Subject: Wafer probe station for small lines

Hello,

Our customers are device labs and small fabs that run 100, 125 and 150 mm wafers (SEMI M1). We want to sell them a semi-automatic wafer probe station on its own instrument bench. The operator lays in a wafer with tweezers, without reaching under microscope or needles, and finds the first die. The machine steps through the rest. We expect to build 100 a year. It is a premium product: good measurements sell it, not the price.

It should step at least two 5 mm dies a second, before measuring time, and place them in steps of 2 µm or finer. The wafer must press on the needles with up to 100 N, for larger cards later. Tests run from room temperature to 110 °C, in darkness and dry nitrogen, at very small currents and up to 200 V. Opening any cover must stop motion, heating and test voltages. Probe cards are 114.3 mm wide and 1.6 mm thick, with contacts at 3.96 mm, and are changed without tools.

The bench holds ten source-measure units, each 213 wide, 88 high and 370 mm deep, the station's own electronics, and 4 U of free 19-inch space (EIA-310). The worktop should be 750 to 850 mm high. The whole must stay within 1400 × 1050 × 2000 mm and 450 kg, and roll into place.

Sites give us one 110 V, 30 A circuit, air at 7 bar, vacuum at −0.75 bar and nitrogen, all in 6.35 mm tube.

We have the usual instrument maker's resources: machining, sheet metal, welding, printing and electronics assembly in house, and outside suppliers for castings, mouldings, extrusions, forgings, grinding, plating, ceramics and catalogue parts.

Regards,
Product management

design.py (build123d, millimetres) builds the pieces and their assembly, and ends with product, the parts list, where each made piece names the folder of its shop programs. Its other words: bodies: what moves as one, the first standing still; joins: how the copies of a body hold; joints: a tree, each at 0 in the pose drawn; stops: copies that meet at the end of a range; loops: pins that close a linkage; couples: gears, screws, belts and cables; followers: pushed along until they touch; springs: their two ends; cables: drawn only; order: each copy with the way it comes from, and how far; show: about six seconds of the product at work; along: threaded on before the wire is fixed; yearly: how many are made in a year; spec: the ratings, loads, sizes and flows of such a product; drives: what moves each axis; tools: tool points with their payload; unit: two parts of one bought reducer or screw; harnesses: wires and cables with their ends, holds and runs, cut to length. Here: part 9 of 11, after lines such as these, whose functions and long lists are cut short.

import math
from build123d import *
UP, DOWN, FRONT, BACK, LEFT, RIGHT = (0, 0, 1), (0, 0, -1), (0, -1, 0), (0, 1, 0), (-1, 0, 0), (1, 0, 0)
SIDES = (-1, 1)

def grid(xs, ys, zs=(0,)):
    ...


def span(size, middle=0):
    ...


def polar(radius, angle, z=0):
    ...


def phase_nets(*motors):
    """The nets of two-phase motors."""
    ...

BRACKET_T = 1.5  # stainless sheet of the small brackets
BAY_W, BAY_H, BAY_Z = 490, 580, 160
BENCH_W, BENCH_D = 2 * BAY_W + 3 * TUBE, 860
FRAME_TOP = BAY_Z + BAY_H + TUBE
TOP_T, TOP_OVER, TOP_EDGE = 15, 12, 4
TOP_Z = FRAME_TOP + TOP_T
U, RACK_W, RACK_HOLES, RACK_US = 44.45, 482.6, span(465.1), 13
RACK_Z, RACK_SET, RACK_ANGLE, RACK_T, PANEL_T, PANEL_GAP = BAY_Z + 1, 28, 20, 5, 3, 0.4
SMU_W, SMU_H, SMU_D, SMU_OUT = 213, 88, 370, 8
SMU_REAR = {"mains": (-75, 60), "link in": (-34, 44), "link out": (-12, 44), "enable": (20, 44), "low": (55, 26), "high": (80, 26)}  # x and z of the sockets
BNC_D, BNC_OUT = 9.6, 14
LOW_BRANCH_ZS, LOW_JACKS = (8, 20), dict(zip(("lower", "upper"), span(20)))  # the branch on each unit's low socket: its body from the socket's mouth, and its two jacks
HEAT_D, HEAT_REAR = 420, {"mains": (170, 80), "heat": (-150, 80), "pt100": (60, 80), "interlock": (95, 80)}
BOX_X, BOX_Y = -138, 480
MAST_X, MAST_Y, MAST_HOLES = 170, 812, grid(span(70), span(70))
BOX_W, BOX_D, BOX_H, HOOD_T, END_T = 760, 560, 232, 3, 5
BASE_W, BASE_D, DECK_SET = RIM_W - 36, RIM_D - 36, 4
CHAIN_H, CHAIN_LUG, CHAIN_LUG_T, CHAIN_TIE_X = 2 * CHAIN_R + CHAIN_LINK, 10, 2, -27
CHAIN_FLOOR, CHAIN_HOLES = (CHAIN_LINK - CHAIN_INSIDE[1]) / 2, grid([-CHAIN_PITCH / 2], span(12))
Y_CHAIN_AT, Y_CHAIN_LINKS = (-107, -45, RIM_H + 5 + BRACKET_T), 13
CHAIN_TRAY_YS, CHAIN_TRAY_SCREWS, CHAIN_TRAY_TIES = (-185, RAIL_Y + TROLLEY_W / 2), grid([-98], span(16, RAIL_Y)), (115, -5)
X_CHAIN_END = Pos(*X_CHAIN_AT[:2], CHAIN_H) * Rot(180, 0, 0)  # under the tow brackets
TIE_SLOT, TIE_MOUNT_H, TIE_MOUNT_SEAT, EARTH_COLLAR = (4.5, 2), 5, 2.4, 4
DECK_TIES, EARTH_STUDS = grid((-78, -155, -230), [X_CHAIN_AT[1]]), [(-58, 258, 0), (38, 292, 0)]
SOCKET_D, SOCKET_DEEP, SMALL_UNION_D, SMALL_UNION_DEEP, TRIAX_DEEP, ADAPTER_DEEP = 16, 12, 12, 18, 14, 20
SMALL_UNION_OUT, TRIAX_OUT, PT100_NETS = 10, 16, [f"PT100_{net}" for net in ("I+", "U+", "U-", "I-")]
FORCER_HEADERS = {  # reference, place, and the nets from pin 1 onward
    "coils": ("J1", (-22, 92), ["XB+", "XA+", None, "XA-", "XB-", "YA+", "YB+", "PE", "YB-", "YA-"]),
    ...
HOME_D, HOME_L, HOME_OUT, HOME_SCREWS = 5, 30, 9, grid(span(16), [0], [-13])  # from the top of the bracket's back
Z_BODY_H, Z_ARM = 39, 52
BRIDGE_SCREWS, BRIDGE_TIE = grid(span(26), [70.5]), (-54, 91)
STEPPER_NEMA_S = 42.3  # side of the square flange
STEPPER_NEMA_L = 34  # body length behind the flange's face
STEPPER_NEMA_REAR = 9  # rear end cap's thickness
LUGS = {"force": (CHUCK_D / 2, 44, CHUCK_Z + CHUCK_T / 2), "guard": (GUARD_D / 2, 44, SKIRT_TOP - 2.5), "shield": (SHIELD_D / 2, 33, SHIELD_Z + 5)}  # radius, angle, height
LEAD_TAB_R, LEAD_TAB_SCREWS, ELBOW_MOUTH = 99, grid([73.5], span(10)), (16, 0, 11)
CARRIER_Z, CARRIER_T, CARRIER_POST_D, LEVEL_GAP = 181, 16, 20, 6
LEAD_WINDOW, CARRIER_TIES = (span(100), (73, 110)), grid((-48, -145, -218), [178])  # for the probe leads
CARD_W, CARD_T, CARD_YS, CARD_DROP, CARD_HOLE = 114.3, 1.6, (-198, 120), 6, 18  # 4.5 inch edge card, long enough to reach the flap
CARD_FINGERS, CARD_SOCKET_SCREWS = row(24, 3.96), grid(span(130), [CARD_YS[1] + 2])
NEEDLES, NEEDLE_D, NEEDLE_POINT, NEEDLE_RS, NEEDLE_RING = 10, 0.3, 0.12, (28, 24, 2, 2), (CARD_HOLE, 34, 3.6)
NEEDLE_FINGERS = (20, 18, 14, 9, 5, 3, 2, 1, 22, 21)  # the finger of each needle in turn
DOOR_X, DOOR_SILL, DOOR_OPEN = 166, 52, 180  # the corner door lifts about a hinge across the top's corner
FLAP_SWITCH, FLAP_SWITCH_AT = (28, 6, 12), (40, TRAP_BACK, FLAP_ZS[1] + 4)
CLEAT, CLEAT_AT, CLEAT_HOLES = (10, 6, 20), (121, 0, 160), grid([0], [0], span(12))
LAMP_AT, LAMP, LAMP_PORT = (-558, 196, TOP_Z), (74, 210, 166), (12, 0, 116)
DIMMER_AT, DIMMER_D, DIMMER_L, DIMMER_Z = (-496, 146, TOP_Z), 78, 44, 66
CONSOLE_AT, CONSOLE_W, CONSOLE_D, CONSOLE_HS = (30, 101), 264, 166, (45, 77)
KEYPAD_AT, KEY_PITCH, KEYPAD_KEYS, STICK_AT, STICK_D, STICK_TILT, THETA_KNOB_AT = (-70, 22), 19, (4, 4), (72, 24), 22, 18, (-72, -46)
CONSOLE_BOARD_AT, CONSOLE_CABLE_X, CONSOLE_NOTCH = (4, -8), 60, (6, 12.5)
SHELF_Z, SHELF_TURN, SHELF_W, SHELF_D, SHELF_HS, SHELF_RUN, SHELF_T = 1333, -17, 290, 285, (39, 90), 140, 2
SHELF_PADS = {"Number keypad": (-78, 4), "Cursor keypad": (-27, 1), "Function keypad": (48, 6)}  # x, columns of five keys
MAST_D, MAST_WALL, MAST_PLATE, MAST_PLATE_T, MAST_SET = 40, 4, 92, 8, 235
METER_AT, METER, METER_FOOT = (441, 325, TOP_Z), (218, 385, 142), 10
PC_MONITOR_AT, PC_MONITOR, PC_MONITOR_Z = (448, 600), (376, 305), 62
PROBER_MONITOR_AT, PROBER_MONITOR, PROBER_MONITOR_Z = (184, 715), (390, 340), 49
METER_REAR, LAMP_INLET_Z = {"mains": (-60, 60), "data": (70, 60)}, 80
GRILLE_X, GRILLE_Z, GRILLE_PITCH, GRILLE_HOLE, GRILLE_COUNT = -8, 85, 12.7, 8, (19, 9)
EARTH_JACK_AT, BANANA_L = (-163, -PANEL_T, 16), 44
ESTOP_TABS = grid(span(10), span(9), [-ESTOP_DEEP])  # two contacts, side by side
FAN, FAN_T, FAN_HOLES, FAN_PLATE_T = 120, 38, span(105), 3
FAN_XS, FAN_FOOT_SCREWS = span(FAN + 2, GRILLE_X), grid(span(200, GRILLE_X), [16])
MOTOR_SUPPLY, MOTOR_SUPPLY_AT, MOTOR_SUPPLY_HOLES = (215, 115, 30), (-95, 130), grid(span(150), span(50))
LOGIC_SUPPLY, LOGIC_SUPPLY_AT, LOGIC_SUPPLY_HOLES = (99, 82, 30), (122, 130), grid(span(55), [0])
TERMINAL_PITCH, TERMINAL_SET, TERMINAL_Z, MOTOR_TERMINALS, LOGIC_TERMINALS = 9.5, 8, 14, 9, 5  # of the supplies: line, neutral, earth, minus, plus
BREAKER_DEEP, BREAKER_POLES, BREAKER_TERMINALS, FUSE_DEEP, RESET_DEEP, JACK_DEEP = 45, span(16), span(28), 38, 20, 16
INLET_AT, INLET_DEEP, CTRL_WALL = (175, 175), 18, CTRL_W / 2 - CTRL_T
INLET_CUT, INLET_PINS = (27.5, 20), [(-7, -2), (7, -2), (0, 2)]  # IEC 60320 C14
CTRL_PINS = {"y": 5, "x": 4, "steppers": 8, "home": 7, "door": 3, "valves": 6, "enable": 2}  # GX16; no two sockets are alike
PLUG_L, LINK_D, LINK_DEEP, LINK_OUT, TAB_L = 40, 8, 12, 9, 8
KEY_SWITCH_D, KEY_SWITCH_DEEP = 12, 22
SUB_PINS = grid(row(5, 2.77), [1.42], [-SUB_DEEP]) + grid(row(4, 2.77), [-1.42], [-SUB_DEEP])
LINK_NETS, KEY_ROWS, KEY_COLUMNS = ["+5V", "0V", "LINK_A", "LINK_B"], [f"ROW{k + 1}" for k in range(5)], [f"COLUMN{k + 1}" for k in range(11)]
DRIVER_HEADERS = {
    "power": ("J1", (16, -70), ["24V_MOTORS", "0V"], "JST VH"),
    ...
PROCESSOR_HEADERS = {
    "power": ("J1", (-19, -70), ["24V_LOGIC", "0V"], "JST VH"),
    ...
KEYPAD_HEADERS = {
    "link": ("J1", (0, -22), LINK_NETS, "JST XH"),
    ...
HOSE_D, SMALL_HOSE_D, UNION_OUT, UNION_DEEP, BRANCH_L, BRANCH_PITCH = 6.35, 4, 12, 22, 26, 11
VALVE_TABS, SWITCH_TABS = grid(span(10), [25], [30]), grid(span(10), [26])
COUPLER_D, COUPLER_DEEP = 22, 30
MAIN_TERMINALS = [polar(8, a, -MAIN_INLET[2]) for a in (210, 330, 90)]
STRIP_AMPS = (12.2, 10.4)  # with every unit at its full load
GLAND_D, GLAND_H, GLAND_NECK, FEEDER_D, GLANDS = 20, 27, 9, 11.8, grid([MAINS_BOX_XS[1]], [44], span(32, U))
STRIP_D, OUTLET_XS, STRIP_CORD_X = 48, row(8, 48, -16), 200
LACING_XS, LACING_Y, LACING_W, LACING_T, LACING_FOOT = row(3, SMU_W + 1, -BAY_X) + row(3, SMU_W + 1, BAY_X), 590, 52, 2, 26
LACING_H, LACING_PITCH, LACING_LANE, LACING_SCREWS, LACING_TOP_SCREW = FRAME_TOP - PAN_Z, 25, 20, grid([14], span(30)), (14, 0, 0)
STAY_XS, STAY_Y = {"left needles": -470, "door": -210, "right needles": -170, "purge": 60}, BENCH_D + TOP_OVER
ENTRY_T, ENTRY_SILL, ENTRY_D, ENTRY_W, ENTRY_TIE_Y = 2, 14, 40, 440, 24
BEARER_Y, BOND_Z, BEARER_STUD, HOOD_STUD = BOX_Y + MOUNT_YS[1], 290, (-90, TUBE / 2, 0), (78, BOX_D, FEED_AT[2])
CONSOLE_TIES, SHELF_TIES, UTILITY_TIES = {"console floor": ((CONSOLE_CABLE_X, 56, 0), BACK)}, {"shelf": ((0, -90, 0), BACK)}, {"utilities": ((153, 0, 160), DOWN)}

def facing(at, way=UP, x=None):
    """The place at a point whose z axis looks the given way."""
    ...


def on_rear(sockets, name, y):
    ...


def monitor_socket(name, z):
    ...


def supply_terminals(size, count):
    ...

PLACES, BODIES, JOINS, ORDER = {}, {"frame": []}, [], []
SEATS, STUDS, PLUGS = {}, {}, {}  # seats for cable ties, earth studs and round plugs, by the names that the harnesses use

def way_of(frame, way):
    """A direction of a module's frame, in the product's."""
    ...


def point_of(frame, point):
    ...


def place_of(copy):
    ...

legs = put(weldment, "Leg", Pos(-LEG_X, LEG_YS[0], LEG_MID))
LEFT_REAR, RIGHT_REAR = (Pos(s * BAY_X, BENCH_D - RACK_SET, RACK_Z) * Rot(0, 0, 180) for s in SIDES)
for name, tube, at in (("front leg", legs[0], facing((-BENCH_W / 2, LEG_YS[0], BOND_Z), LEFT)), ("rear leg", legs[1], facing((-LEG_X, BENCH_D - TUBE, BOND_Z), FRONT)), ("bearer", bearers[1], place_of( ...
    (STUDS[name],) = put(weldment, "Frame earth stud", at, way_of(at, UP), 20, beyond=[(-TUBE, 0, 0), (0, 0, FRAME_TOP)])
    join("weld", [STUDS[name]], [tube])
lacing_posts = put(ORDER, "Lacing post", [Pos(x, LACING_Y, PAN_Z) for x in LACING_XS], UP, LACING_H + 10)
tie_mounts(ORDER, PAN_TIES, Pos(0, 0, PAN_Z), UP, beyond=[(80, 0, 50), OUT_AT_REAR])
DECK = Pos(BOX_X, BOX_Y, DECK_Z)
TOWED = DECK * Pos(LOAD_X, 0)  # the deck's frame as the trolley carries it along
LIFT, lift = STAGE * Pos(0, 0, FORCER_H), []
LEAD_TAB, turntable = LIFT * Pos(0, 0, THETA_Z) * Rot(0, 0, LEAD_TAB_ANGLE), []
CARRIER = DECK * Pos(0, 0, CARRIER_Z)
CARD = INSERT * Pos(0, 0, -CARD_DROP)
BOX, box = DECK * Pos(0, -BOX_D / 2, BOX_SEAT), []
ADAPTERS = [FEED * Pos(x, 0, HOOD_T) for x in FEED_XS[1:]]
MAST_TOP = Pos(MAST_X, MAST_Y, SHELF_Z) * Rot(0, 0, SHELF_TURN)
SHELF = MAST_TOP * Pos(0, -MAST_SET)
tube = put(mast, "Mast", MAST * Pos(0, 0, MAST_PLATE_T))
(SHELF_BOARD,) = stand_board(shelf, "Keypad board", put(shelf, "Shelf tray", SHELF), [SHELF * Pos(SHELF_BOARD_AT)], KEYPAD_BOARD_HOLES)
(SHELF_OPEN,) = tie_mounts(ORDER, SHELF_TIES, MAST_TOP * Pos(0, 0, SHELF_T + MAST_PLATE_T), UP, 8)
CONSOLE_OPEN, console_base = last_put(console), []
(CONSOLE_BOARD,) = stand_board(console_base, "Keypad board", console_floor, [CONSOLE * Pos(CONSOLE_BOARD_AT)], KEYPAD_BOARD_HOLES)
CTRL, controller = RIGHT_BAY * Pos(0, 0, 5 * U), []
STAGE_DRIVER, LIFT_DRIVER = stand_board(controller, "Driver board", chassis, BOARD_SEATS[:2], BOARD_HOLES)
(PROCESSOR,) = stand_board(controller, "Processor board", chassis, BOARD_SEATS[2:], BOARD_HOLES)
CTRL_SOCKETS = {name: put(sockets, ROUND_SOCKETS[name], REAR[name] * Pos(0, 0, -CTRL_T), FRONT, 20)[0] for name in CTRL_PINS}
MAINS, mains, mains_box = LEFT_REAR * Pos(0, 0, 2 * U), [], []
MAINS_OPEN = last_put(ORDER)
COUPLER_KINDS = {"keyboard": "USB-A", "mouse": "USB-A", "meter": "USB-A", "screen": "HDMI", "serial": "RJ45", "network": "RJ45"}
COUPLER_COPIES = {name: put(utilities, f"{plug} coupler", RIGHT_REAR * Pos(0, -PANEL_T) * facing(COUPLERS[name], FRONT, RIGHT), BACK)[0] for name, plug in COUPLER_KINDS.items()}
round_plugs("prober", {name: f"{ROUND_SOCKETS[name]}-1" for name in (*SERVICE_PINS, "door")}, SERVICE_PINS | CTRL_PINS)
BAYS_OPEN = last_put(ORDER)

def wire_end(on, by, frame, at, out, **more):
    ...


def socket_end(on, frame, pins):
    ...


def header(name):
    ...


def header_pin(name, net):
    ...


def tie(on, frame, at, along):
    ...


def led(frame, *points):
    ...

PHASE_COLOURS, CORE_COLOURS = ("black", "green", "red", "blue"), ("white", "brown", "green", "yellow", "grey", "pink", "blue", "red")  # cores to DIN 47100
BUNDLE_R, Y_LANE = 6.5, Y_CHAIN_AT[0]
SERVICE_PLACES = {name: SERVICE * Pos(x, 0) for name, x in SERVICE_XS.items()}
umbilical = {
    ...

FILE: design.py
    "holds": {
        **{f"deck {k + 1}": tie(SEATS[f"deck {k + 1}"][0], DECK * Pos(p), (0, 0, TIE_MOUNT_H + r), RIGHT) for k, (p, r) in enumerate(zip(DECK_TIES, (BUNDLE_R, 6, 3.7)))},
        **{name: tie(copy, place_of(copy), (CHAIN_TIE_X, 0, CHAIN_FLOOR + BUNDLE_R), RIGHT) for name, copy in (("y tow", "Chain end-1"), ("x tow", "Chain end-2"))},
        **{f"tray {k + 1}": tie("Chain tray-1", TOWED, (Y_LANE, y, Y_CHAIN_AT[2] + BUNDLE_R), FRONT) for k, y in enumerate(CHAIN_TRAY_TIES)},
        "bridge": tie("Cable bridge-1", LIFT, (*BRIDGE_TIE, Z_BODY_H + BRACKET_T + 5.4), RIGHT),
        "tab": tie("Lead tab-1", LEAD_TAB, (LEAD_TAB_R, 0, 4), FRONT),
    },
    "runs": [
        ["triax", 100, "deck 3"],
        ["pt100", 75, "deck 3"],
        ["vacuum", 52, "deck 3"],
        ["air", 100, "deck 2"],
        ["home", 75, "deck 2"],
        ["steppers", 54, "deck 2"],
        ["heat", 100, "deck 1"],
        ["y", 75, "deck 1"],
        ["x", 55, "deck 1"],
        ["earth", 65, *led(DECK, (-98, 246, 9)), "deck 1"],
        ["deck 3", 76, "deck 2", 78, "deck 1"],
        {"via": ["deck 1", 468, *led(TOWED * X_CHAIN_END, (50, 0, CHAIN_H / 2)), "x tow"], "chain": True},
        {"via": ["x tow", 146, *led(TOWED, (-98, 210, 84)), "tray 1", 121, "tray 2"], "cover": "ties"},
        {"via": ["tray 2", 330, "y tow"], "chain": True},
        {"via": ["y tow", 150, *led(LIFT, (-100, 62, 68)), "bridge"], "cover": "ties"},
        ["bridge", 50, "coils plug"],
        ["bridge", 85, *led(LIFT, (-12, 93, 42)), "steppers plug"],
        ["bridge", 112, *led(LIFT, (8, 93, 44)), "home plug"],
        ["bridge", 110, *led(LIFT, (-12, 104, 28), (-1, 106, -2)), "forcer"],
        ["y tow", 220, *led(LIFT, (-98, 66, 97), (-45, 108, 88)), "tab"],
        ["tab", 36, "heater"],
        ["tab", 115, *led(LIFT, polar(112, 48, 86)), "sensor"],
        ["tab", 110, *led(LIFT, polar(100, 48, 94)), "chuck"],
        ["tab", 35, "strip"],
        *[["strip", length, name] for name, length in zip(LUGS, (23, 23, 39))],
    ],
    "wires": [
        *[[net, f"{axis.lower()}.{k + 1}", "coils plug." + header_pin("coils", net), f"AWG20 PTFE {PHASE_COLOURS[k]}", 3.2] for axis in "XY" for k, net in enumerate(phase_nets(axis))],
        ["PE", "earth.1", "coils plug." + header_pin("coils", "PE"), "AWG18 PTFE green-yellow"],
        *[[net, f"heat.{k + 1}", f"heater.{k + 1}", f"AWG18 PTFE {colour}", 5.2] for k, (net, colour) in enumerate((("HEAT+", "orange"), ("HEAT-", "violet")))],
        *[[name.upper(), f"strip.{k + 1}", f"{name}.1", f"AWG26 PTFE {CORE_COLOURS[k]}", 1] for k, name in enumerate(LUGS)],
    ],
    "cables": [
        {"kind": "8x0.14 robot cable", "d": 4.7, "from": "steppers", "to": "steppers plug", "cores": [[net, str(k + 1), str(k + 1), CORE_COLOURS[k], 1.3] for k, net in enumerate(FORCER_HEADERS["steppers"][2])]},
        {"kind": "6x0.08 screened robot cable", "d": 4.3, "from": "home", "to": "home plug", "cores": [[net, str(k + 1), str(k + 1), CORE_COLOURS[k], 0.05] for k, net in enumerate(FORCER_HEADERS["home"][2]) if net]},
        {"kind": "4x0.08 screened PTFE robot cable", "d": 3, "from": "pt100", "to": "sensor", "cores": [[net, str(k + 1), str(k + 1), CORE_COLOURS[k], 0.001] for k, net in enumerate(PT100_NETS)]},
        {"kind": "low-noise triaxial coax", "d": 2.8, "from": "triax", "to": "strip", "cores": [[name.upper(), str(k + 1), str(k + 1), CORE_COLOURS[k], 1] for k, name in enumerate(LUGS)]},
        {"kind": "PU hose 4x2.5", "d": 4, "from": "air", "to": "forcer"},
        {"kind": "PTFE hose 4x2.5", "d": 4, "from": "vacuum", "to": "chuck"},  # its elbow is as hot as the chuck
    ],
}

STEPPER_LEADS = (0, -STEPPER_NEMA_S / 2 - 12, STEPPER_NEMA_REAR * 0.6 - STEPPER_NEMA_L)
stepper_leads = [
    {
        "name": f"{name.capitalize()} leads",
        "after": "@z body",
        "ends": {"motor": wire_end(f"Stepper leads-{n + 1}", "lead", at, STEPPER_LEADS, FRONT, row=LEFT, pitch=1.26), "plug": header(name)},
        "runs": [["motor", length, "plug"]],
        "wires": [[net, f"motor.{k + 1}", f"plug.{k + 1}", f"AWG24 {PHASE_COLOURS[k]}", 1.3] for k, net in enumerate(FORCER_HEADERS[name][2])],
    }
    for n, (name, length, at) in enumerate(zip(("z motor", "theta motor"), (20, 20), PLACES["Stepper leads"]))
]

SENSOR_WAYS = {"x": (55, (66, -55, 22)), "y": (50, (42, -71, 22)), "z": (40, (-49, -48, 20)), "theta": (27, (42, -42, 12))}  # free length, and a point on the way
sensor_leads = [
    {
        "name": f"{axis.capitalize()} home leads",
        "after": "@z plate",
        "ends": {"sensor": wire_end(f"Home sensor-{n + 1}", "lead", PLACES["Home sensor"][n], (0, 0, -HOME_L), DOWN, pitch=1), "plug": {**header(axis), "keyed": "a marker sleeve that names the axis"}},
        "runs": [["sensor", length, point_of(LIFT, way), "plug"]],
        "wires": [[net, f"sensor.{k + 1}", f"plug.{k + 1}", f"AWG26 {colour}", 0.01] for k, (net, colour) in enumerate(zip(FORCER_HEADERS[axis][2], ("brown", "blue", "black")))],
    }
    for n, (axis, (length, way)) in enumerate(SENSOR_WAYS.items())
]

# The card's fingers and the adapters, each from right to left; the tie mount after which each lead turns off to its adapter
PROBE_FINGERS, PROBE_TIES = sorted(NEEDLE_FINGERS, reverse=True), (1, 1, 1, 1, 2, 2, 2, 3, 3, 3)
PROBE_LENGTHS = [(170, 90), (168, 110), (165, 130), (155, 155), (145, 90), (140, 105), (135, 130), (135, 90), (135, 105), (135, 130)]  # free, before and after the ties
probe_leads = {
    "name": "Probe leads",
    "after": "@ring carrier",
    "ends": {
        **{f"card {k}": wire_end("Card socket-1", "solder", CARD, (CARD_FINGERS[finger], CARD_YS[1] + 7, CARD_T / 2), BACK) for k, finger in enumerate(PROBE_FINGERS, 1)},
        **{f"adapter {k}": wire_end(f"Triaxial adapter-{k}", "BNC", at, (0, 0, -ADAPTER_DEEP), DOWN, after="@dark box", keyed="a numbered sleeve") for k, at in enumerate(ADAPTERS, 1)},
    },
    "holds": {f"tie {k + 1}": tie(SEATS[f"carrier {k + 1}"][0], CARRIER * Pos(p), (0, 0, CARRIER_T + TIE_MOUNT_H + r), LEFT) for k, (p, r) in enumerate(zip(CARRIER_TIES, (5.5, 4.3, 3.1)))},
    "runs": [
        *[[f"card {k}", length, *led(CARRIER, (CARD_FINGERS[finger], 95, 3), (CARD_FINGERS[finger] - 3, 112, 25)), "tie 1"] for k, (finger, (length, _)) in enumerate(zip(PROBE_FINGERS, PROBE_LENGTHS), 1)],
        ["tie 1", 98, "tie 2", 74, "tie 3"],
        *[[f"tie {last}", length, f"adapter {k}"] for k, (last, (_, length)) in enumerate(zip(PROBE_TIES, PROBE_LENGTHS), 1)],
    ],
    "cables": [{"kind": "low-noise triaxial coax", "d": 2.8, "from": f"card {k + 1}", "to": f"adapter {k + 1}", "amps": 1} for k in range(NEEDLES)],
}

# Up the hood's front, and back under its top, beside the hatch; the socket's third pin puts the door's, flap's, hatch cover's and hatch's switches in series
INTERLOCK_X, INTERLOCK_D = DOOR_X - 37, 3.6
INTERLOCK_SET = HOOD_T + INTERLOCK_D + 0.1
INTERLOCK_PADS = [((INTERLOCK_X, INTERLOCK_SET - INTERLOCK_D / 2, 95), UP), ((INTERLOCK_X, INTERLOCK_SET, 198), UP)]
INTERLOCK_PADS += [((INTERLOCK_X, y, BOX_H - INTERLOCK_SET), BACK) for y in (60, 200, 340, 440)] + [((20, 500, BOX_H - INTERLOCK_SET), LEFT)]
interlock_lead = {
    "name": "Door switch lead",
    "after": "Interlock socket-1",
    "ends": {
        "door": wire_end("Door switch-1", "lead", PLACES["Door switch"][0], (-7, 6, 0), LEFT),
        "flap": wire_end("Flap switch-1", "lead", PLACES["Flap switch"][0], (FLAP_SWITCH[0] / 2, FLAP_SWITCH[1] / 2, 0), RIGHT),
        **{name: wire_end("Hatch switch-1", "lead", PLACES["Hatch switch"][0], (s * FLAP_SWITCH[0] / 2, FLAP_SWITCH[1] / 2, 0), (s, 0, 0)) for name, s in zip(("hatch out", "hatch in"), SIDES)},
        **{name: wire_end("Hatch switch-2", "lead", PLACES["Hatch switch"][1], (s * FLAP_SWITCH[0] / 2, FLAP_SWITCH[1] / 2, 0), (s, 0, 0)) for name, s in zip(("cover in", "cover out"), SIDES)},
        "socket": socket_end("Interlock socket-1", PLACES["Interlock socket"][0], 3),
    },
    "holds": {f"pad {k}": {"by": "glue", "on": "Hood-1", "at": point_of(BOX, at), "along": along} for k, (at, along) in enumerate(INTERLOCK_PADS, 1)}
    | {"cleat": {"tie": "Lead cleat-1", "at": point_of(BOX, (INTERLOCK_X, INTERLOCK_SET, CLEAT_AT[2])), "along": UP}},
    "runs": [["door", 66, "pad 1", 66, "cleat", 39, "pad 2", 70, "pad 3", 141, "pad 4", 141, "pad 5", 101, "pad 6", 142, "pad 7", 125, "socket"], ["flap", 90, "pad 2"], ["pad 4", 59, "cover in"], ["cover out", 59, "pad 5"], ["pad 7", 82, "hatch in"], ["hatch out", 130, "socket"]],
    "cables": [
        {"kind": "2x0.25 cable", "d": INTERLOCK_D, "from": "door", "to": "socket", "cores": [["+24V", "1", "1", "white", 0.1], ["DOOR_LINK", "2", "3", "brown", 0.1]]},
        {"kind": "2x0.25 cable", "d": INTERLOCK_D, "from": "flap", "to": "cover in", "cores": [["DOOR_LINK", "1", "1", "white", 0.1], ["FLAP_LINK", "2", "2", "brown", 0.1]]},
        {"kind": "2x0.25 cable", "d": INTERLOCK_D, "from": "cover out", "to": "hatch in", "cores": [["DOOR_LINK", "1", "1", "white", 0.1], ["COVER_LINK", "2", "2", "brown", 0.1]]},
        {"kind": "2x0.25 cable", "d": INTERLOCK_D, "from": "hatch out", "to": "socket", "cores": [["DOOR_LINK", "1", "3", "white", 0.1], ["DOOR_SHUT", "2", "2", "brown", 0.1]]},  # white runs through the hatch's switch, brown through its contact
    ],
}

# Harnesses of the controller, the keys and the bench; but for the video cable and the earthing cord
WIRE_DS = {"AWG26": 1.2, "AWG24": 1.4, "AWG20": 1.9, "AWG16": 2.9, "AWG12": 4, "6": 4.8}
SPIRAL_ROOM = 1.4
FREE_LENGTHS = {  # between the ends and holds of each harness, in the order of its runs; ties in one line need none
    "Controller mains": [85, 105, 115, 115, 65, 75, 70, 100, 90, 110, 60, 175], "Controller 24 V": [55, 120, 80, 65, 80, 60, 120],
    "Fans and reset": [125, 130, 90, 235, 140, 155], "Motor bus 1": [39], "Motor bus 2": [39], "Rear x leads": [60], "Rear y leads": [60],
    "Rear steppers leads": [70, 70], "Rear home leads": [65], "Rear door leads": [70], "Rear valves leads": [65], "Rear enable leads": [65],
    "Rear console leads": [145], "Rear keypads leads": [145], "Rear video leads": [145], "Rear serial leads": [150], "Number keypad leads": [115],
    "Rear guards leads": [165, 185], "Cursor keypad leads": [110], "Function keypad leads": [115], "Console keypad leads": [110], "Joystick base leads": [95], "Theta knob leads": [90],
    "Console cable": [140, 683, 205, 345, 200], "Shelf cable": [130, 990, 210], "Mains inlet leads": [72, 81], "Feeder 1": [67, 260, 85],
    "Feeder 2": [67, 225, 100], "Cord of unit 1": [335], "Cord of unit 2": [335],
    "Left cords": [260, 240, 290, 275, 215, 280, 205, 120, 120, 130, 190, 195, 195, 195], "Right cords": [235, 200, 205, 225, 190, 195, 195, 195],
    "Equipment cords": [205, 235, 190, 145, 165, 215, 310, 200, 105, 415, 215, 160, 370, 325, 405], "Earthing cord": [775], "Frame bond": [135],
    "Prober bond": [245, 300, 110], "Stage lines": [275, 275, 275, 275, 300, 300, 170, 195, 265, 225, 195, 160, 295, 220, 455, 290],
    "Signal lines": [275, 290, 275, 375, 165, 180, 170, 255, 370, 25, 185, 210, 240, 265, 220, 295, 430, 410, 155, 140, 140, 135, 280, 135, 140, 140, 155, 145, 70, 70, 150, 235],
    "Link 1": [165], "Link 2": [155], "Link 3": [155], "Link 4": [145], "Link 5": [305], "Link 6": [145], "Link 7": [155], "Link 8": [155],
    "Link 9": [165], **{f"Low link {k}": [{1: 155, 5: 290, 9: 155}.get(k, 130)] for k in range(1, NEEDLES)},
    "Right triaxial cables": [175, 185, 210, 230, 250, 178, 300, 195, 195, 195, 200, 200],
    "Left triaxial cables": [215, 195, 180, 170, 160, 305, 178, 350, 195, 190, 195, 200, 200, 200],
    "Computer cables": [315, 200, 315, 220, 130, 200, 250, 435, 195, 475, 305, 385, 170, 240, 250, 260, 255, 270], "Air feed": [95],
    "Vacuum feed": [330], "Air switch hose": [180], "Vacuum switch hose": [135], "Purge hose 1": [275], "Purge hose 2": [275],
    "Purge feed": [235, 235, 260, 260, 178, 275, 260],
}


def harness(name, after, ends, runs, wires=(), cables=(), tied=None, twisted=False, wrapped=False):
    """The runs name ends and seats for cable ties. Tied is a later step for all ties but the first. A wrapped trunk lies in a plastic spiral, which keeps it off the steel."""
    stretches, beside = [], {}
    for run in runs:
        stations = [k for k, item in enumerate(run) if isinstance(item, str)]
        stretches += [run[first : last + 1] for first, last in zip(stations, stations[1:])]
    for first, *_, last in stretches:
        beside.setdefault(first, []).append(last)
        beside.setdefault(last, []).append(first)

    def course(start, end, came=None):
        return [end] if start == end else next(([start] + rest for other in beside[start] if other != came and (rest := course(other, end, start))), [])

    courses = [(course(a.split(".")[0], b.split(".")[0]), WIRE_DS[size.split()[0]]) for _, a, b, size, *_ in wires] + [(course(c["from"], c["to"]), c["d"]) for c in cables]

    def bundle(*stations):
        return [d for passed, d in courses if set(stations) <= set(passed)]

    holds, lengths, measured = {}, iter(FREE_LENGTHS.get(name, ())), []
    for seat in [station for station in beside if station not in ends]:
        radius = 0.6 * math.hypot(*bundle(seat)) if bundle(seat)[2:] else sum(bundle(seat)) / 2
        holds[seat] = {**tie(*SEATS[seat], (0, 0, round(radius + (SPIRAL_ROOM if wrapped else 0.1), 1)), RIGHT), **({"after": tied} if tied and holds else {})}
    for first, *points, last in stretches:
        reach = Vector(holds[last]["at"]) - Vector(holds[first]["at"]) if {first, last} <= set(holds) else None
        straight = reach is not None and not points and all(abs(reach.dot(Vector(holds[seat]["along"]))) > 0.99 * reach.length for seat in (first, last))
        trunk = "spiral" if wrapped else "ties" if bundle(first, last)[2:] else None
        cover = "twisted" if twisted else None if reach is None else trunk
        measured.append({"via": [first, math.ceil(reach.length) if straight else next(lengths, 0), *points, last], **({"cover": cover} if cover else {})})
    return {"name": name, "after": after, "ends": ends, "holds": holds, "runs": measured, "wires": list(wires), "cables": list(cables)}


def post(n, side, lane, *zs):
    """Seats on the left or right face of a lacing post, in its front or back lane."""
    names = [f"post {n} {'left' if side == LEFT else 'right'} {'front' if lane == FRONT else 'back'} {z}" for z in zs]
    SEATS.update({name: (lacing_posts[n - 1], facing((LACING_XS[n - 1] + side[0] * LACING_T / 2, LACING_Y + lane[1] * LACING_LANE / 2, z), side, UP)) for name, z in zip(names, zs)})
    return names


def entry(x):
    SEATS[f"entry {x}"] = (f"Cable entry-{1 + (x > 0)}", facing((x, BENCH_D - RACK_SET - ENTRY_TIE_Y, RACK_Z + (RACK_US - 1) * U + ENTRY_SILL), UP, BACK))
    return f"entry {x}"


def over_edge(x):
    """Round the worktop's rear edge, and in at the top of a bay."""
    return [[x, BENCH_D + TOP_OVER + 22, FRAME_TOP - 15], entry(x)]


def down_stay(name):
    """Down a stay on the worktop's rear edge, and in at the top of a bay."""
    return [f"{name} stay 1", f"{name} stay 2", [STAY_XS[name], STAY_Y, BAY_Z + BAY_H - 8], entry(STAY_XS[name])]


def board_end(board, headers, name, **more):
    return {"board": board, "ref": headers[name][0], **more}


def end_on(copy, by, at, out, **more):
    """An end at a point of the piece itself; several points are its pins."""
    frame, points = place_of(copy), at if isinstance(at, list) else [at]
    pins = {"pins": {str(k + 1): point_of(frame, p) for k, p in enumerate(points)}} if points[1:] else {}
    return wire_end(copy, by, frame, [sum(v) / len(v) for v in zip(*points)], out, **pins, **{key: way_of(frame, value) if key == "row" else value for key, value in more.items()})


def rear_plug(copy, by, sockets, name, y, **more):
    return end_on(copy, by, on_rear(sockets, name, y), BACK, row=RIGHT, **more)


def smu_plug(n, by, name, **more):
    return rear_plug(f"SMU case-{n}", by, SMU_REAR, name, SMU_D - SMU_OUT + BNC_OUT * (by == "BNC"), **more)


def low_jack(n, jack):
    return end_on(f"Low branch-{n}", "BNC", (LOW_JACKS[jack], 0, LOW_BRANCH_ZS[1] + BNC_OUT), UP, keyed="all lie in parallel")


def round_end(side, name):
    on, plug, pins = PLUGS[side, name]
    return end_on(on, f"M17 {pins}", (0, 0, PLUG_L), UP, drawn=plug)


def coupler_end(name):
    return end_on(COUPLER_COPIES[name], COUPLER_KINDS[name], (0, 0, -COUPLER_DEEP), DOWN, row=RIGHT, keyed=MARKED)


def stud_end(name, out):
    at = place_of(STUDS[name])
    return {"on": STUDS[name], "by": "ring M5", "at": point_of(at, (0, 0, EARTH_COLLAR)), "out": out, "row": way_of(at, UP)}


def breaker_ends(copy):
    return {name: end_on(copy, "ring M4", grid(BREAKER_POLES, [y], [-BREAKER_DEEP]), way, row=DOWN) for name, y, way in zip(("load", "line"), BREAKER_TERMINALS, (FRONT, BACK))}


def strands(nets, start, end, size, amps, colours=CORE_COLOURS, shift=0):
    """Single wires from pin to pin."""
    return [[net, f"{start}.{k + 1}", f"{end}.{k + 1 + shift}", f"{size} {colours[k % len(colours)]}", amps * (net != "PE")] for k, net in enumerate(nets) if net]


def cable(kind, d, start, end, nets=(), amps=0, colours=CORE_COLOURS):
    cores = [[net, str(k + 1), str(k + 1), colours[k], amps * (net != "PE")] for k, net in enumerate(nets) if net]
    return {"kind": kind, "d": d, "from": start, "to": end, **({"cores": cores} if cores else {"amps": amps} if amps else {})}


def hose(start, end, d=SMALL_HOSE_D):
    return cable("PU hose 4x2.5" if d == SMALL_HOSE_D else "PU hose 6.35x4", d, start, end)


MARKED, MAINS_NETS, MAINS_COLOURS = "a marker sleeve that names its socket", ("L", "N", "PE"), ("black", "white", "green-yellow")
MOTOR_POSTS, LOGIC_POSTS = supply_terminals(MOTOR_SUPPLY, MOTOR_TERMINALS), supply_terminals(LOGIC_SUPPLY, LOGIC_TERMINALS)
CTRL_OPEN = "@controller rear"

controller_wiring = [
    harness(
        "Controller mains", CTRL_OPEN,
        {
            "inlet": end_on("Mains inlet-1", "spade 6.3", [(x, y, -INLET_DEEP - 1) for x, y in INLET_PINS], DOWN),
            "stud": stud_end("chassis", FRONT),
            "fuse": end_on("Fuse holder-1", "spade 4.8", grid(span(10), [0], [-FUSE_DEEP - 1]), DOWN),
            "stop": end_on("Stop button body-1", "spade 4.8", [(x, y, z - 1) for x, y, z in ESTOP_TABS], DOWN),
            **breaker_ends("Breaker body-1"),
            "motors": end_on("Motor supply-1", "fork M3.5", MOTOR_POSTS[:3], RIGHT, row=UP),
            "logic": end_on("Logic supply-1", "fork M3.5", LOGIC_POSTS[:3], RIGHT, row=UP),
            "jack": end_on("Earth jack-1", "solder", (3, 0, -JACK_DEEP), DOWN),
        },
        [["inlet", "wall 1", "wall 2", "wall 3", "wall 4", "mains 1", "mains 2", "mains 3", "mains 4", "jack"], ["stud", "wall 1"], ["wall 3", "fuse"], ["wall 3", "line"], ["load", "mains 1"], ["logic", *led(CTRL, (192, 88, 18)), "mains 1"], ["mains 2", "motors"], ["wall 3", *led(CTRL, (140, 78, 192)), "stop"]],
        [
            ["L", "inlet.1", "fuse.1", "AWG16 black", 6],
            ["L_FUSED", "fuse.2", "stop.1", "AWG16 black", 6],
            ["L_READY", "stop.2", "line.1", "AWG16 black", 6],
            ["N", "inlet.2", "stop.3", "AWG16 white", 6],
            ["N_READY", "stop.4", "line.2", "AWG16 white", 6],
            *[wire for end, amps in (("motors", 5), ("logic", 1)) for wire in strands(("L_ON", "N_ON"), "load", end, "AWG16", amps, MAINS_COLOURS)],
            *[["PE", start, end, "AWG16 green-yellow"] for start, end in (("inlet.3", "stud.1"), ("stud.1", "logic.3"), ("logic.3", "motors.3"), ("motors.3", "jack.1"))],
        ],
    ),
    harness(
        "Controller 24 V", CTRL_OPEN,
        {
            "motors": end_on("Motor supply-1", "fork M3.5", MOTOR_POSTS[3:], RIGHT, row=UP),
            "logic": end_on("Logic supply-1", "fork M3.5", LOGIC_POSTS[3:], RIGHT, row=UP),
            "stage": board_end(STAGE_DRIVER, DRIVER_HEADERS, "power", keyed=MARKED),
            "lift": board_end(LIFT_DRIVER, DRIVER_HEADERS, "power", keyed=MARKED),
            "processor": board_end(PROCESSOR, PROCESSOR_HEADERS, "power", keyed=MARKED),
        },
        [["motors", "dc 1", "dc 2", "stage"], ["dc 1", "lift"], ["logic", "dc 3", "processor"], ["dc 3", "dc 1"]],
        [
            ["24V_MOTORS", "motors.5", "stage.1", "AWG16 red", 7], ["0V", "motors.2", "stage.2", "AWG16 blue", 7],
            ["24V_MOTORS", "motors.6", "lift.1", "AWG16 red", 2], ["0V", "motors.3", "lift.2", "AWG16 blue", 2],
            ["24V_LOGIC", "logic.2", "processor.1", "AWG20 orange", 1], ["0V", "logic.1", "processor.2", "AWG20 blue", 1],
            ["0V", "motors.1", "logic.1", "AWG16 blue"],
        ],
    ),
    harness(
        "Fans and reset", CTRL_OPEN,
        {
            **{f"fan {k + 1}": wire_end(f"Fan-{k + 1}", "lead", CTRL, (x + 48, FAN_PLATE_T + FAN_T, GRILLE_Z - 40), BACK) for k, x in enumerate(FAN_XS)},
            "button": end_on("Reset button-1", "solder", grid(span(3), [0], [-RESET_DEEP]), DOWN),
            **{name: board_end(PROCESSOR, PROCESSOR_HEADERS, name, keyed="either fan runs on either header") for name in ("left fan", "right fan")},
            "reset": board_end(PROCESSOR, PROCESSOR_HEADERS, "reset"),
        },
        [["fan 1", "fans 1", "fans 2", "left fan"], ["fan 2", "fans 1"], ["button", "fans 1"], ["fans 2", "right fan"], ["fans 2", "reset"]],
        [*strands(("FAN+", "0V"), "fan 1", "left fan", "AWG24", 0.3, ("red", "black")), *strands(("FAN+", "0V"), "fan 2", "right fan", "AWG24", 0.3, ("red", "black")), *strands(("RESET", "0V"), "button", "reset", "AWG26", 0.001)],
    ),
    *[
        harness(
            f"Motor bus {k + 1}", CTRL_OPEN,
            {"out": board_end(*first, "bus out", exit=LEFT, keyed=MARKED), "in": board_end(second, DRIVER_HEADERS, "bus in", exit=RIGHT, keyed=MARKED)},
            [["out", "in"]], cables=[cable("ribbon 16-way", 1, "out", "in", amps=0.01)],
        )
        for k, (first, second) in enumerate((((PROCESSOR, PROCESSOR_HEADERS), LIFT_DRIVER), ((LIFT_DRIVER, DRIVER_HEADERS), STAGE_DRIVER)))
    ],
]

# From the boards to the sockets in the controller's rear
REAR_ENDS = {
    **{name: socket_end(copy, place_of(copy), CTRL_PINS[name]) for name, copy in CTRL_SOCKETS.items()},
    **{name: end_on(f"Link socket-{k + 1}", "solder", [polar(2, 90 * n, -LINK_DEEP) for n in range(4)], DOWN) for k, name in enumerate(("console", "keypads"))},
    "video": end_on("Video socket-1", "solder", grid(span(5), [0], [-TRIAX_DEEP]), DOWN),
    "serial": end_on("Serial socket-1", "solder", SUB_PINS, DOWN),
}
for name, driver, motors, size, amps in (("x", STAGE_DRIVER, {1: "X"}, "AWG20", 3.2), ("y", STAGE_DRIVER, {2: "Y"}, "AWG20", 3.2), ("steppers", LIFT_DRIVER, {1: "T", 2: "Z"}, "AWG20", 1.3)):
    controller_wiring.append(harness(
        f"Rear {name} leads", CTRL_OPEN,
        {"socket": REAR_ENDS[name], **{f"motor {n}": board_end(driver, DRIVER_HEADERS, f"motor {n}") for n in motors}},
        [[f"motor {n}", "socket"] for n in motors],
        [wire for k, (n, axis) in enumerate(motors.items()) for wire in strands([f"{a}>{b}" for a, b in zip(phase_nets(f"M{n}"), phase_nets(axis))], f"motor {n}", "socket", size, amps, PHASE_COLOURS, 4 * k)],
    ))
for name in ("home", "door", "valves", "enable", "console", "keypads", "video", "serial"):
    nets, pins = PROCESSOR_HEADERS[name][2], (2, 3, 5, 7, 8) if name == "serial" else range(1, 8)  # TIA-574
    controller_wiring.append(harness(
        f"Rear {name} leads", CTRL_OPEN,
        {"socket": REAR_ENDS[name], "plug": board_end(PROCESSOR, PROCESSOR_HEADERS, name)},
        [["plug", "socket"]],
        [[net, f"plug.{k + 1}", f"socket.{pin}", f"AWG24 {CORE_COLOURS[k]}", 0.15] for k, (net, pin) in enumerate(zip(nets, pins)) if net],
        twisted=name in ("console", "keypads", "video"),
    ))
HEAT_ENABLE_NETS, SERVICE_NETS = PROCESSOR_HEADERS["guards"][2][:2], PROCESSOR_HEADERS["guards"][2][2:]
controller_wiring.append(harness(
    "Rear guards leads", CTRL_OPEN,
    {
        "socket": end_on("Heat enable socket-1", "solder", [polar(2, 120 * n, -LINK_DEEP) for n in range(3)], DOWN),
        "key": end_on("Service key switch-1", "solder", grid(span(5), [0], [-KEY_SWITCH_DEEP]), DOWN),
        "plug": board_end(PROCESSOR, PROCESSOR_HEADERS, "guards"),
    },
    [["plug", "socket"], ["plug", "key"]],
    [*strands(HEAT_ENABLE_NETS, "socket", "plug", "AWG24", 0.05), *strands(SERVICE_NETS, "key", "plug", "AWG24", 0.005, CORE_COLOURS[2:], 2)],
))

# Keys, joystick and theta knob
key_wiring = []

for piece, after, board, plug, at, out, nets in (
    *[(piece, SHELF_OPEN, SHELF_BOARD, piece, (0, 40, -12), DOWN, KEYPAD_HEADERS[piece][2]) for piece in SHELF_PADS],
    ("Console keypad", CONSOLE_OPEN, CONSOLE_BOARD, "Number keypad", (0, 30, -12), DOWN, KEY_ROWS[:4] + KEY_COLUMNS[:4]),
    ("Joystick base", CONSOLE_OPEN, CONSOLE_BOARD, "joystick", (0, STICK_D / 2, -24), BACK, KEYPAD_HEADERS["joystick"][2]),
    ("Theta knob", CONSOLE_OPEN, CONSOLE_BOARD, "knob", (0, 5, -14), BACK, KEYPAD_HEADERS["knob"][2]),
):
    key_wiring.append(harness(
        f"{piece} leads", after,
        {"unit": end_on(f"{piece}-1", "lead", at, out, row=RIGHT, pitch=1.27), "plug": board_end(board, KEYPAD_HEADERS, plug)},
        [["unit", "plug"]],
        [[net, f"unit.{k + 1}", f"plug.{KEYPAD_HEADERS[plug][2].index(net) + 1}", f"AWG26 {CORE_COLOURS[k % 8]}", 0.002] for k, net in enumerate(nets)],
    ))
for k, (name, after, board, way) in enumerate((
    ("Console cable", CONSOLE_OPEN, CONSOLE_BOARD, ["console floor", *led(Pos(CONSOLE_AT[0] + CONSOLE_CABLE_X, BOX_Y, TOP_Z + 3), *grid([0], span(BASE_D))), "console", *over_edge(90), *post(5, LEFT, FRONT, 650, 575), [266, 535, 520]]),
    ("Shelf cable", SHELF_OPEN, SHELF_BOARD, ["shelf", *led(MAST_TOP, (0, -20, 28), (0, 6, 0)), *led(Pos(MAST_X, MAST_Y), (0, 0, SHELF_Z - 80), (0, -8, TOP_Z + 20), (0, -8, FRAME_TOP - 20)), [260, 680, 705], *post(5, RIGHT, BACK, 650, 575)]),
)):
    key_wiring.append(harness(
        name, after,
        {"board": board_end(board, KEYPAD_HEADERS, "link"), "controller": end_on(f"Link socket-{k + 1}", "M8 4", (0, 0, LINK_OUT), UP, after=BAYS_OPEN, keyed="both sockets are on one bus")},
        [["board", *way, "controller"]], cables=[cable("4x0.14 screened cable", 4.3, "board", "controller", LINK_NETS, 0.05)], tied=BAYS_OPEN,
    ))

# Mains: inlet, main breaker, two strips, and a cord to each unit
MAIN_POLES = breaker_ends("Main breaker body-1")
bench_wiring = [
    harness(
        "Mains inlet leads", MAINS_OPEN,
        {"inlet": end_on("Main inlet-1", "ferrule", MAIN_TERMINALS, DOWN), "line": MAIN_POLES["line"], "stud": stud_end("inlet", RIGHT)},
        [["inlet", "line"], ["inlet", "stud"]],
        [*strands(("L_IN", "N_IN"), "inlet", "line", "6 mm2", sum(STRIP_AMPS), MAINS_COLOURS), ["PE", "inlet.3", "stud.1", "6 mm2 green-yellow"]],
    ),
    *[
        harness(
            f"Feeder {k}", MAINS_OPEN,
            {
                "load": MAIN_POLES["load"],
                "stud": stud_end("feeders", LEFT),
                "cord": {"by": "strip", "at": point_of(MAINS * Pos(gland), (-GLAND_NECK - 4, 0, 0)), "along": RIGHT},
                "outlets": end_on(f"Power strip-{k}", "lead", (STRIP_CORD_X, STRIP_D, U / 2), BACK),
            },
            [["load", "cord", "outlets"], ["stud", "cord"]],
            [*strands(MAINS_NETS[:2], "load", "cord", "6 mm2", STRIP_AMPS[k - 1], MAINS_COLOURS), ["PE", "stud.1", "cord.3", "6 mm2 green-yellow"]],
            [cable("3x6 cable", FEEDER_D, "cord", "outlets", MAINS_NETS, STRIP_AMPS[k - 1], MAINS_COLOURS)],
        )
        for k, gland in enumerate(GLANDS[::-1], 1)
    ],
]


def cords(name, loads, runs, more_ends=None, more_cables=()):
    """Each load is its end, its amps, and the strip and outlet that feed it; its cord joins the runs at their first seat."""
    ends = {**{load: end for load, (end, *_) in loads.items()}, **(more_ends or {})}
    ends |= {f"{load} outlet": end_on(f"Power strip-{strip}", "C13", (OUTLET_XS[n - 1], STRIP_D, U / 2), BACK, row=RIGHT, keyed="any outlet will do") for load, (_, _, strip, n) in loads.items()}
    feeds = [cable("3x1 cable", 6.3, f"{load} outlet", load, MAINS_NETS, amps, MAINS_COLOURS) for load, (_, amps, *_) in loads.items()]
    return harness(name, BAYS_OPEN, ends, [[f"{load} outlet", runs[0][0] if runs else load] for load in loads] + runs, cables=[*feeds, *more_cables])


def smu_loads(outlets):
    return {f"unit {n}": (smu_plug(n, "C13", "mains", keyed="any cord will do"), 1.1, *outlet) for n, outlet in outlets.items()}


CORD_ZS, TRIAX_ZS = (300, 400, 500, 625), (625, 525, 425, 325)
left_cords, right_cords, unit_cords = post(1, RIGHT, FRONT, *CORD_ZS), post(2, RIGHT, FRONT, *CORD_ZS), post(6, LEFT, FRONT, 300, 475, 625)
SEATS |= {f"mast {k + 1}": (tube[0], facing((MAST_X, MAST_Y + MAST_D / 2, z), BACK, UP)) for k, z in enumerate((920, 1080, 1240))}
SEATS |= {f"mast side {k + 1}": (tube[0], Pos(MAST_X, MAST_Y) * facing(polar(MAST_D / 2, -40, z), polar(1, -40), UP)) for k, z in enumerate((1220, 1060, 900))}
bench_wiring += [
    cords("Cord of unit 1", smu_loads({1: (1, 8)}), []),
    cords("Cord of unit 2", smu_loads({2: (1, 4)}), []),
    cords(
        "Left cords",
        {**smu_loads({3: (1, 7), 5: (2, 7), 7: (1, 6), 9: (2, 6)}), "dimmer": (end_on("Dimmer case-1", "lead", (-8, DIMMER_L - 5, 10), BACK), 1.4, 2, 8)},
        [[*left_cords, *over_edge(-480)[::-1], "lamp 4", "lamp 3", "lamp 2", "lamp 1", "dimmer"], ["dimmed", "lamp 1"], ["lamp 2", "lamp"], *[[seat, f"unit {n}"] for seat, n in zip(left_cords, (3, 5, 7, 9))]],
        {"dimmed": end_on("Dimmer case-1", "lead", (-18, DIMMER_L - 5, 10), BACK), "lamp": end_on("Illuminator case-1", "C13", (0, LAMP[1], LAMP_INLET_Z), BACK, row=RIGHT, after="Illuminator case-1")},
        [cable("3x1 cable", 6.3, "dimmed", "lamp", ("L_DIMMED", "N", "PE"), 1.4, MAINS_COLOURS)],
    ),
    cords("Right cords", smu_loads({4: (1, 5), 6: (2, 5), 8: (2, 4), 10: (2, 3)}), [right_cords, *[[seat, f"unit {n}"] for seat, n in zip(right_cords, (4, 6, 8, 10))]]),
    cords(
        "Equipment cords",
        {
            "heat": (rear_plug("Heat controller case-1", "C13", HEAT_REAR, "mains", HEAT_D), 3.2, 2, 2),
            "controller": (end_on("Mains inlet-1", "C13", (0, 0, 3), UP, row=RIGHT), 6, 1, 3),
            "meter": (rear_plug("Meter case-1", "C13", METER_REAR, "mains", METER[1]), 0.4, 1, 2),
            "lower monitor": (end_on("PC monitor case-1", "C13", monitor_socket("mains", PC_MONITOR_Z), DOWN, row=RIGHT), 0.3, 1, 1),
            "upper monitor": (end_on("Prober monitor case-1", "C13", monitor_socket("mains", PROBER_MONITOR_Z), DOWN, row=RIGHT), 0.3, 2, 1),
        },
        [
            ["pan 1", "pan 2", "pan 3", *unit_cords, *over_edge(370)[::-1], "meter cords", "meter"], ["meter cords", "lower monitor"], ["pan 3", "heat"], [unit_cords[1], "controller"],
            [unit_cords[2], *over_edge(280)[::-1], "mast 1", "mast 2", "mast 3", *led(SHELF, (-50, SHELF_D + 12, 0), (-70, SHELF_D + 8, SHELF_HS[1] + 10)), "upper monitor"],
        ],
    ),
    harness(
        "Earthing cord", "Earth plug-1",
        {"plug": end_on("Earth plug-1", "solder", (0, 0, BANANA_L), UP), "leg": stud_end("front leg", (0, -1, -1))},
        [["plug", [40, -34, 362], [-200, -14, 250], [-440, -8, 225], [-566, -6, 265], "leg"]],
        [["PE", "plug.1", "leg.1", "AWG16 flex brown"]],
    ),
    harness("Frame bond", BAYS_OPEN, {"panel": stud_end("mains panel", UP), "leg": stud_end("rear leg", UP)}, [["panel", [-505, 790, 355], "leg"]], [["PE", "panel.1", "leg.1", "AWG12 green-yellow"]]),
    harness(
        "Prober bond", BAYS_OPEN,
        {"frame": stud_end("bearer", DOWN), "base": stud_end("base", BACK), "hood": stud_end("hood", DOWN)},
        [["hood", "base"], ["base", *led(DECK * Pos(EARTH_STUDS[1]), (0, 62, 9)), *over_edge(-90), "frame"]],
        [["PE", "frame.1", "base.1", "AWG12 green-yellow"], ["PE", "base.1", "hood.1", "AWG12 green-yellow"]],
    ),
]

# From the service plate and the feedthrough panel to the rack
stage_post, signal_post = post(4, RIGHT, FRONT, 625, 525, 375), post(5, RIGHT, FRONT, 625, 525, 375)
SMU_CHAIN = (10, 8, 6, 4, 2, 1, 3, 5, 7, 9)


def branch_end(n, k):
    return end_on(f"Hose branch-{n}", "fitting", (span(BRANCH_PITCH)[k], 0, BRANCH_L), UP)


def union_end(n):
    return end_on(f"Small bulkhead union-{n}", "fitting", (0, 0, SMALL_UNION_OUT), UP)


bench_wiring += [
    harness(
        "Stage lines", BAYS_OPEN,
        {
            **{name: round_end("prober", name) for name in ("x", "y", "steppers", "heat")},
            **{f"{name} drive": round_end("controller", name) for name in ("x", "y", "steppers")},
            "heat drive": rear_plug("Heat controller case-1", "pluggable 5.08 2", HEAT_REAR, "heat", HEAT_D),
            "air": union_end(1), "vacuum": union_end(2), "air drive": branch_end(1, 0), "vacuum drive": branch_end(2, 1),
        },
        [
            *[[name, *over_edge(x)] for name, x in (("x", -260), ("y", -260), ("heat", -300), ("steppers", -300), ("air", -380), ("vacuum", -380))],
            *[[entry(x), "power 1"] for x in (-260, -300, -380)],
            ["power 1", "power 2", [62, 640, 708], *stage_post],
            *[[stage_post[1], f"{name} drive"] for name in ("x", "y", "steppers")],
            *[[stage_post[2], f"{name} drive"] for name in ("heat", "air", "vacuum")],
        ],
        cables=[
            *[cable("4x0.5 screened cable", 6.2, axis.lower(), f"{axis.lower()} drive", phase_nets(axis), 3.2) for axis in "XY"],
            cable("8x0.25 screened cable", 6.8, "steppers", "steppers drive", FORCER_HEADERS["steppers"][2], 1.3),
            cable("2x1 cable", 6.1, "heat", "heat drive", ("HEAT+", "HEAT-"), 5.2, ("red", "black")),
            hose("air", "air drive"), hose("vacuum", "vacuum drive"),
        ],
    ),
    harness(
        "Signal lines", BAYS_OPEN,
        {
            **{name: round_end("prober", name) for name in ("home", "door", "pt100")},
            **{f"{name} in": round_end("controller", name) for name in ("home", "door", "valves", "enable")},
            "pt100 in": rear_plug("Heat controller case-1", "pluggable 3.81 4", HEAT_REAR, "pt100", HEAT_D),
            "heat enable out": end_on("Heat enable socket-1", "M8 3", (0, 0, LINK_OUT), UP),
            "heat enable in": rear_plug("Heat controller case-1", "pluggable 3.81 2", HEAT_REAR, "interlock", HEAT_D, keyed=MARKED),
            "valves": {"by": "strip", "at": point_of(RIGHT_REAR * Pos(UTILITY_TIES["utilities"][0]), (0, 8, -25)), "along": DOWN},
            **{name: end_on(copy, "spade 4.8", [(x, y + 1, z) for x, y, z in points], BACK) for name, copy, points in (("air", "Pressure switch-1", SWITCH_TABS), ("vacuum", "Vacuum switch-1", SWITCH_TABS), ("valve", "Vacuum valve-1", VALVE_TABS))},
            **{f"unit {n}": smu_plug(n, "pluggable 3.81 2", "enable", keyed="all lie in parallel") for n in SMU_CHAIN},
            "link": smu_plug(SMU_CHAIN[0], "RJ45", "link in", keyed=MARKED), "network": coupler_end("network"),
        },
        [
            *[[name, *over_edge(x), "signals 1"] for name, x in (("home", -340), ("pt100", -420))],
            ["door", *down_stay("door"), "signals 1"],
            ["signals 1", "signals 2", "signals 3", [292, 650, 715], *signal_post, [282, 640, 335], "utilities", "valves"],
            *[[signal_post[1], f"{name} in"] for name in ("home", "door", "valves", "enable")],
            [signal_post[2], "pt100 in"], [signal_post[2], "network"], ["signals 2", "link"], ["signals 2", *[f"unit {n}" for n in SMU_CHAIN]],
            *[["valves", name] for name in ("air", "vacuum", "valve")],
            [signal_post[1], "heat enable out"], [signal_post[2], "heat enable in"],
        ],
        [wire for k, name in enumerate(("air", "vacuum", "valve")) for wire in strands(PROCESSOR_HEADERS["valves"][2][2 * k : 2 * k + 2], name, "valves", "AWG24", 0.13, CORE_COLOURS[2 * k :], 2 * k)],
        [
            cable("6x0.14 screened cable", 5.4, "home", "home in", FORCER_HEADERS["home"][2], 0.05),
            cable("2x0.25 cable", 3.6, "door", "door in", PROCESSOR_HEADERS["door"][2], 0.03),
            cable("4x0.14 screened cable", 4.3, "pt100", "pt100 in", PT100_NETS, 0.001),
            cable("2x0.25 cable", 3.6, "heat enable out", "heat enable in", HEAT_ENABLE_NETS, 0.05),
            cable("6x0.25 cable", 5.6, "valves", "valves in", PROCESSOR_HEADERS["valves"][2], 0.13),
            *[cable("2x0.25 cable", 3.6, f"unit {before}" if before else "enable in", f"unit {n}", PROCESSOR_HEADERS["enable"][2], 0.1) for before, n in zip((0, *SMU_CHAIN), SMU_CHAIN)],
            cable("Cat6", 5.5, "link", "network"),
        ],
    ),
    *[
        harness(f"Link {k + 1}", BAYS_OPEN, {"out": smu_plug(first, "RJ45", "link out", keyed=MARKED), "in": smu_plug(second, "RJ45", "link in", keyed=MARKED)}, [["out", "in"]], cables=[cable("Cat6", 5.5, "out", "in")])
        for k, (first, second) in enumerate(zip(SMU_CHAIN, SMU_CHAIN[1:]))
    ],
]
# Common low: nine links join the ten units' lows, down the right row and up the left, where the chuck's line ends the chain
for k, (first, second) in enumerate(zip(SMU_CHAIN, SMU_CHAIN[1:])):
    ends = {"out": low_jack(first, "upper" if first % 2 else "lower"), "in": low_jack(second, "lower" if second % 2 else "upper")}
    bench_wiring.append(harness(f"Low link {k + 1}", BAYS_OPEN, ends, [["out", "in"]], cables=[cable("low-noise triaxial coax", 4.2, "out", "in", amps=1)]))
for name, n, stay, first, units in (("Right triaxial cables", 3, "right needles", 1, (10, 8, 6, 4, 2)), ("Left triaxial cables", 2, "left needles", 6, (9, 7, 5, 3, 1))):
    seats, outside = post(n, LEFT, FRONT, *TRIAX_ZS), down_stay(stay)
    lines = {f"needle {first + k}": (f"Triaxial adapter-{first + k}", smu_plug(unit, "BNC", "high", keyed=MARKED), seats[max(0, k - 1)]) for k, unit in enumerate(units)}
    lines |= {"chuck": ("Triaxial socket-1", low_jack(SMU_CHAIN[-1], "upper"), seats[0])} if first > 1 else {}
    bench_wiring.append(harness(
        name, BAYS_OPEN,
        {**{line: end_on(copy, "BNC", (0, 0, TRIAX_OUT), UP, keyed=MARKED) for line, (copy, *_) in lines.items()}, **{f"{line} source": source for line, (_, source, _) in lines.items()}},
        [
            *[[line, point_of(SERVICE_PLACES["triax"], (0, -60, 145)), outside[-1]] if line == "chuck" else [line, outside[0]] for line in lines],
            [*outside, [(STAY_XS[stay] + LACING_XS[n - 1]) / 2, BEARER_Y, 700], *seats],
            *[[seat, f"{line} source"] for line, (*_, seat) in lines.items()],
        ],
        cables=[cable("low-noise triaxial coax", 4.2, line, f"{line} source", amps=1) for line in lines], wrapped=True,
    ))

# Video and data; the test computer stands apart, and is plugged into the utility panel
data_post = post(6, LEFT, BACK, 650, 575, 425)
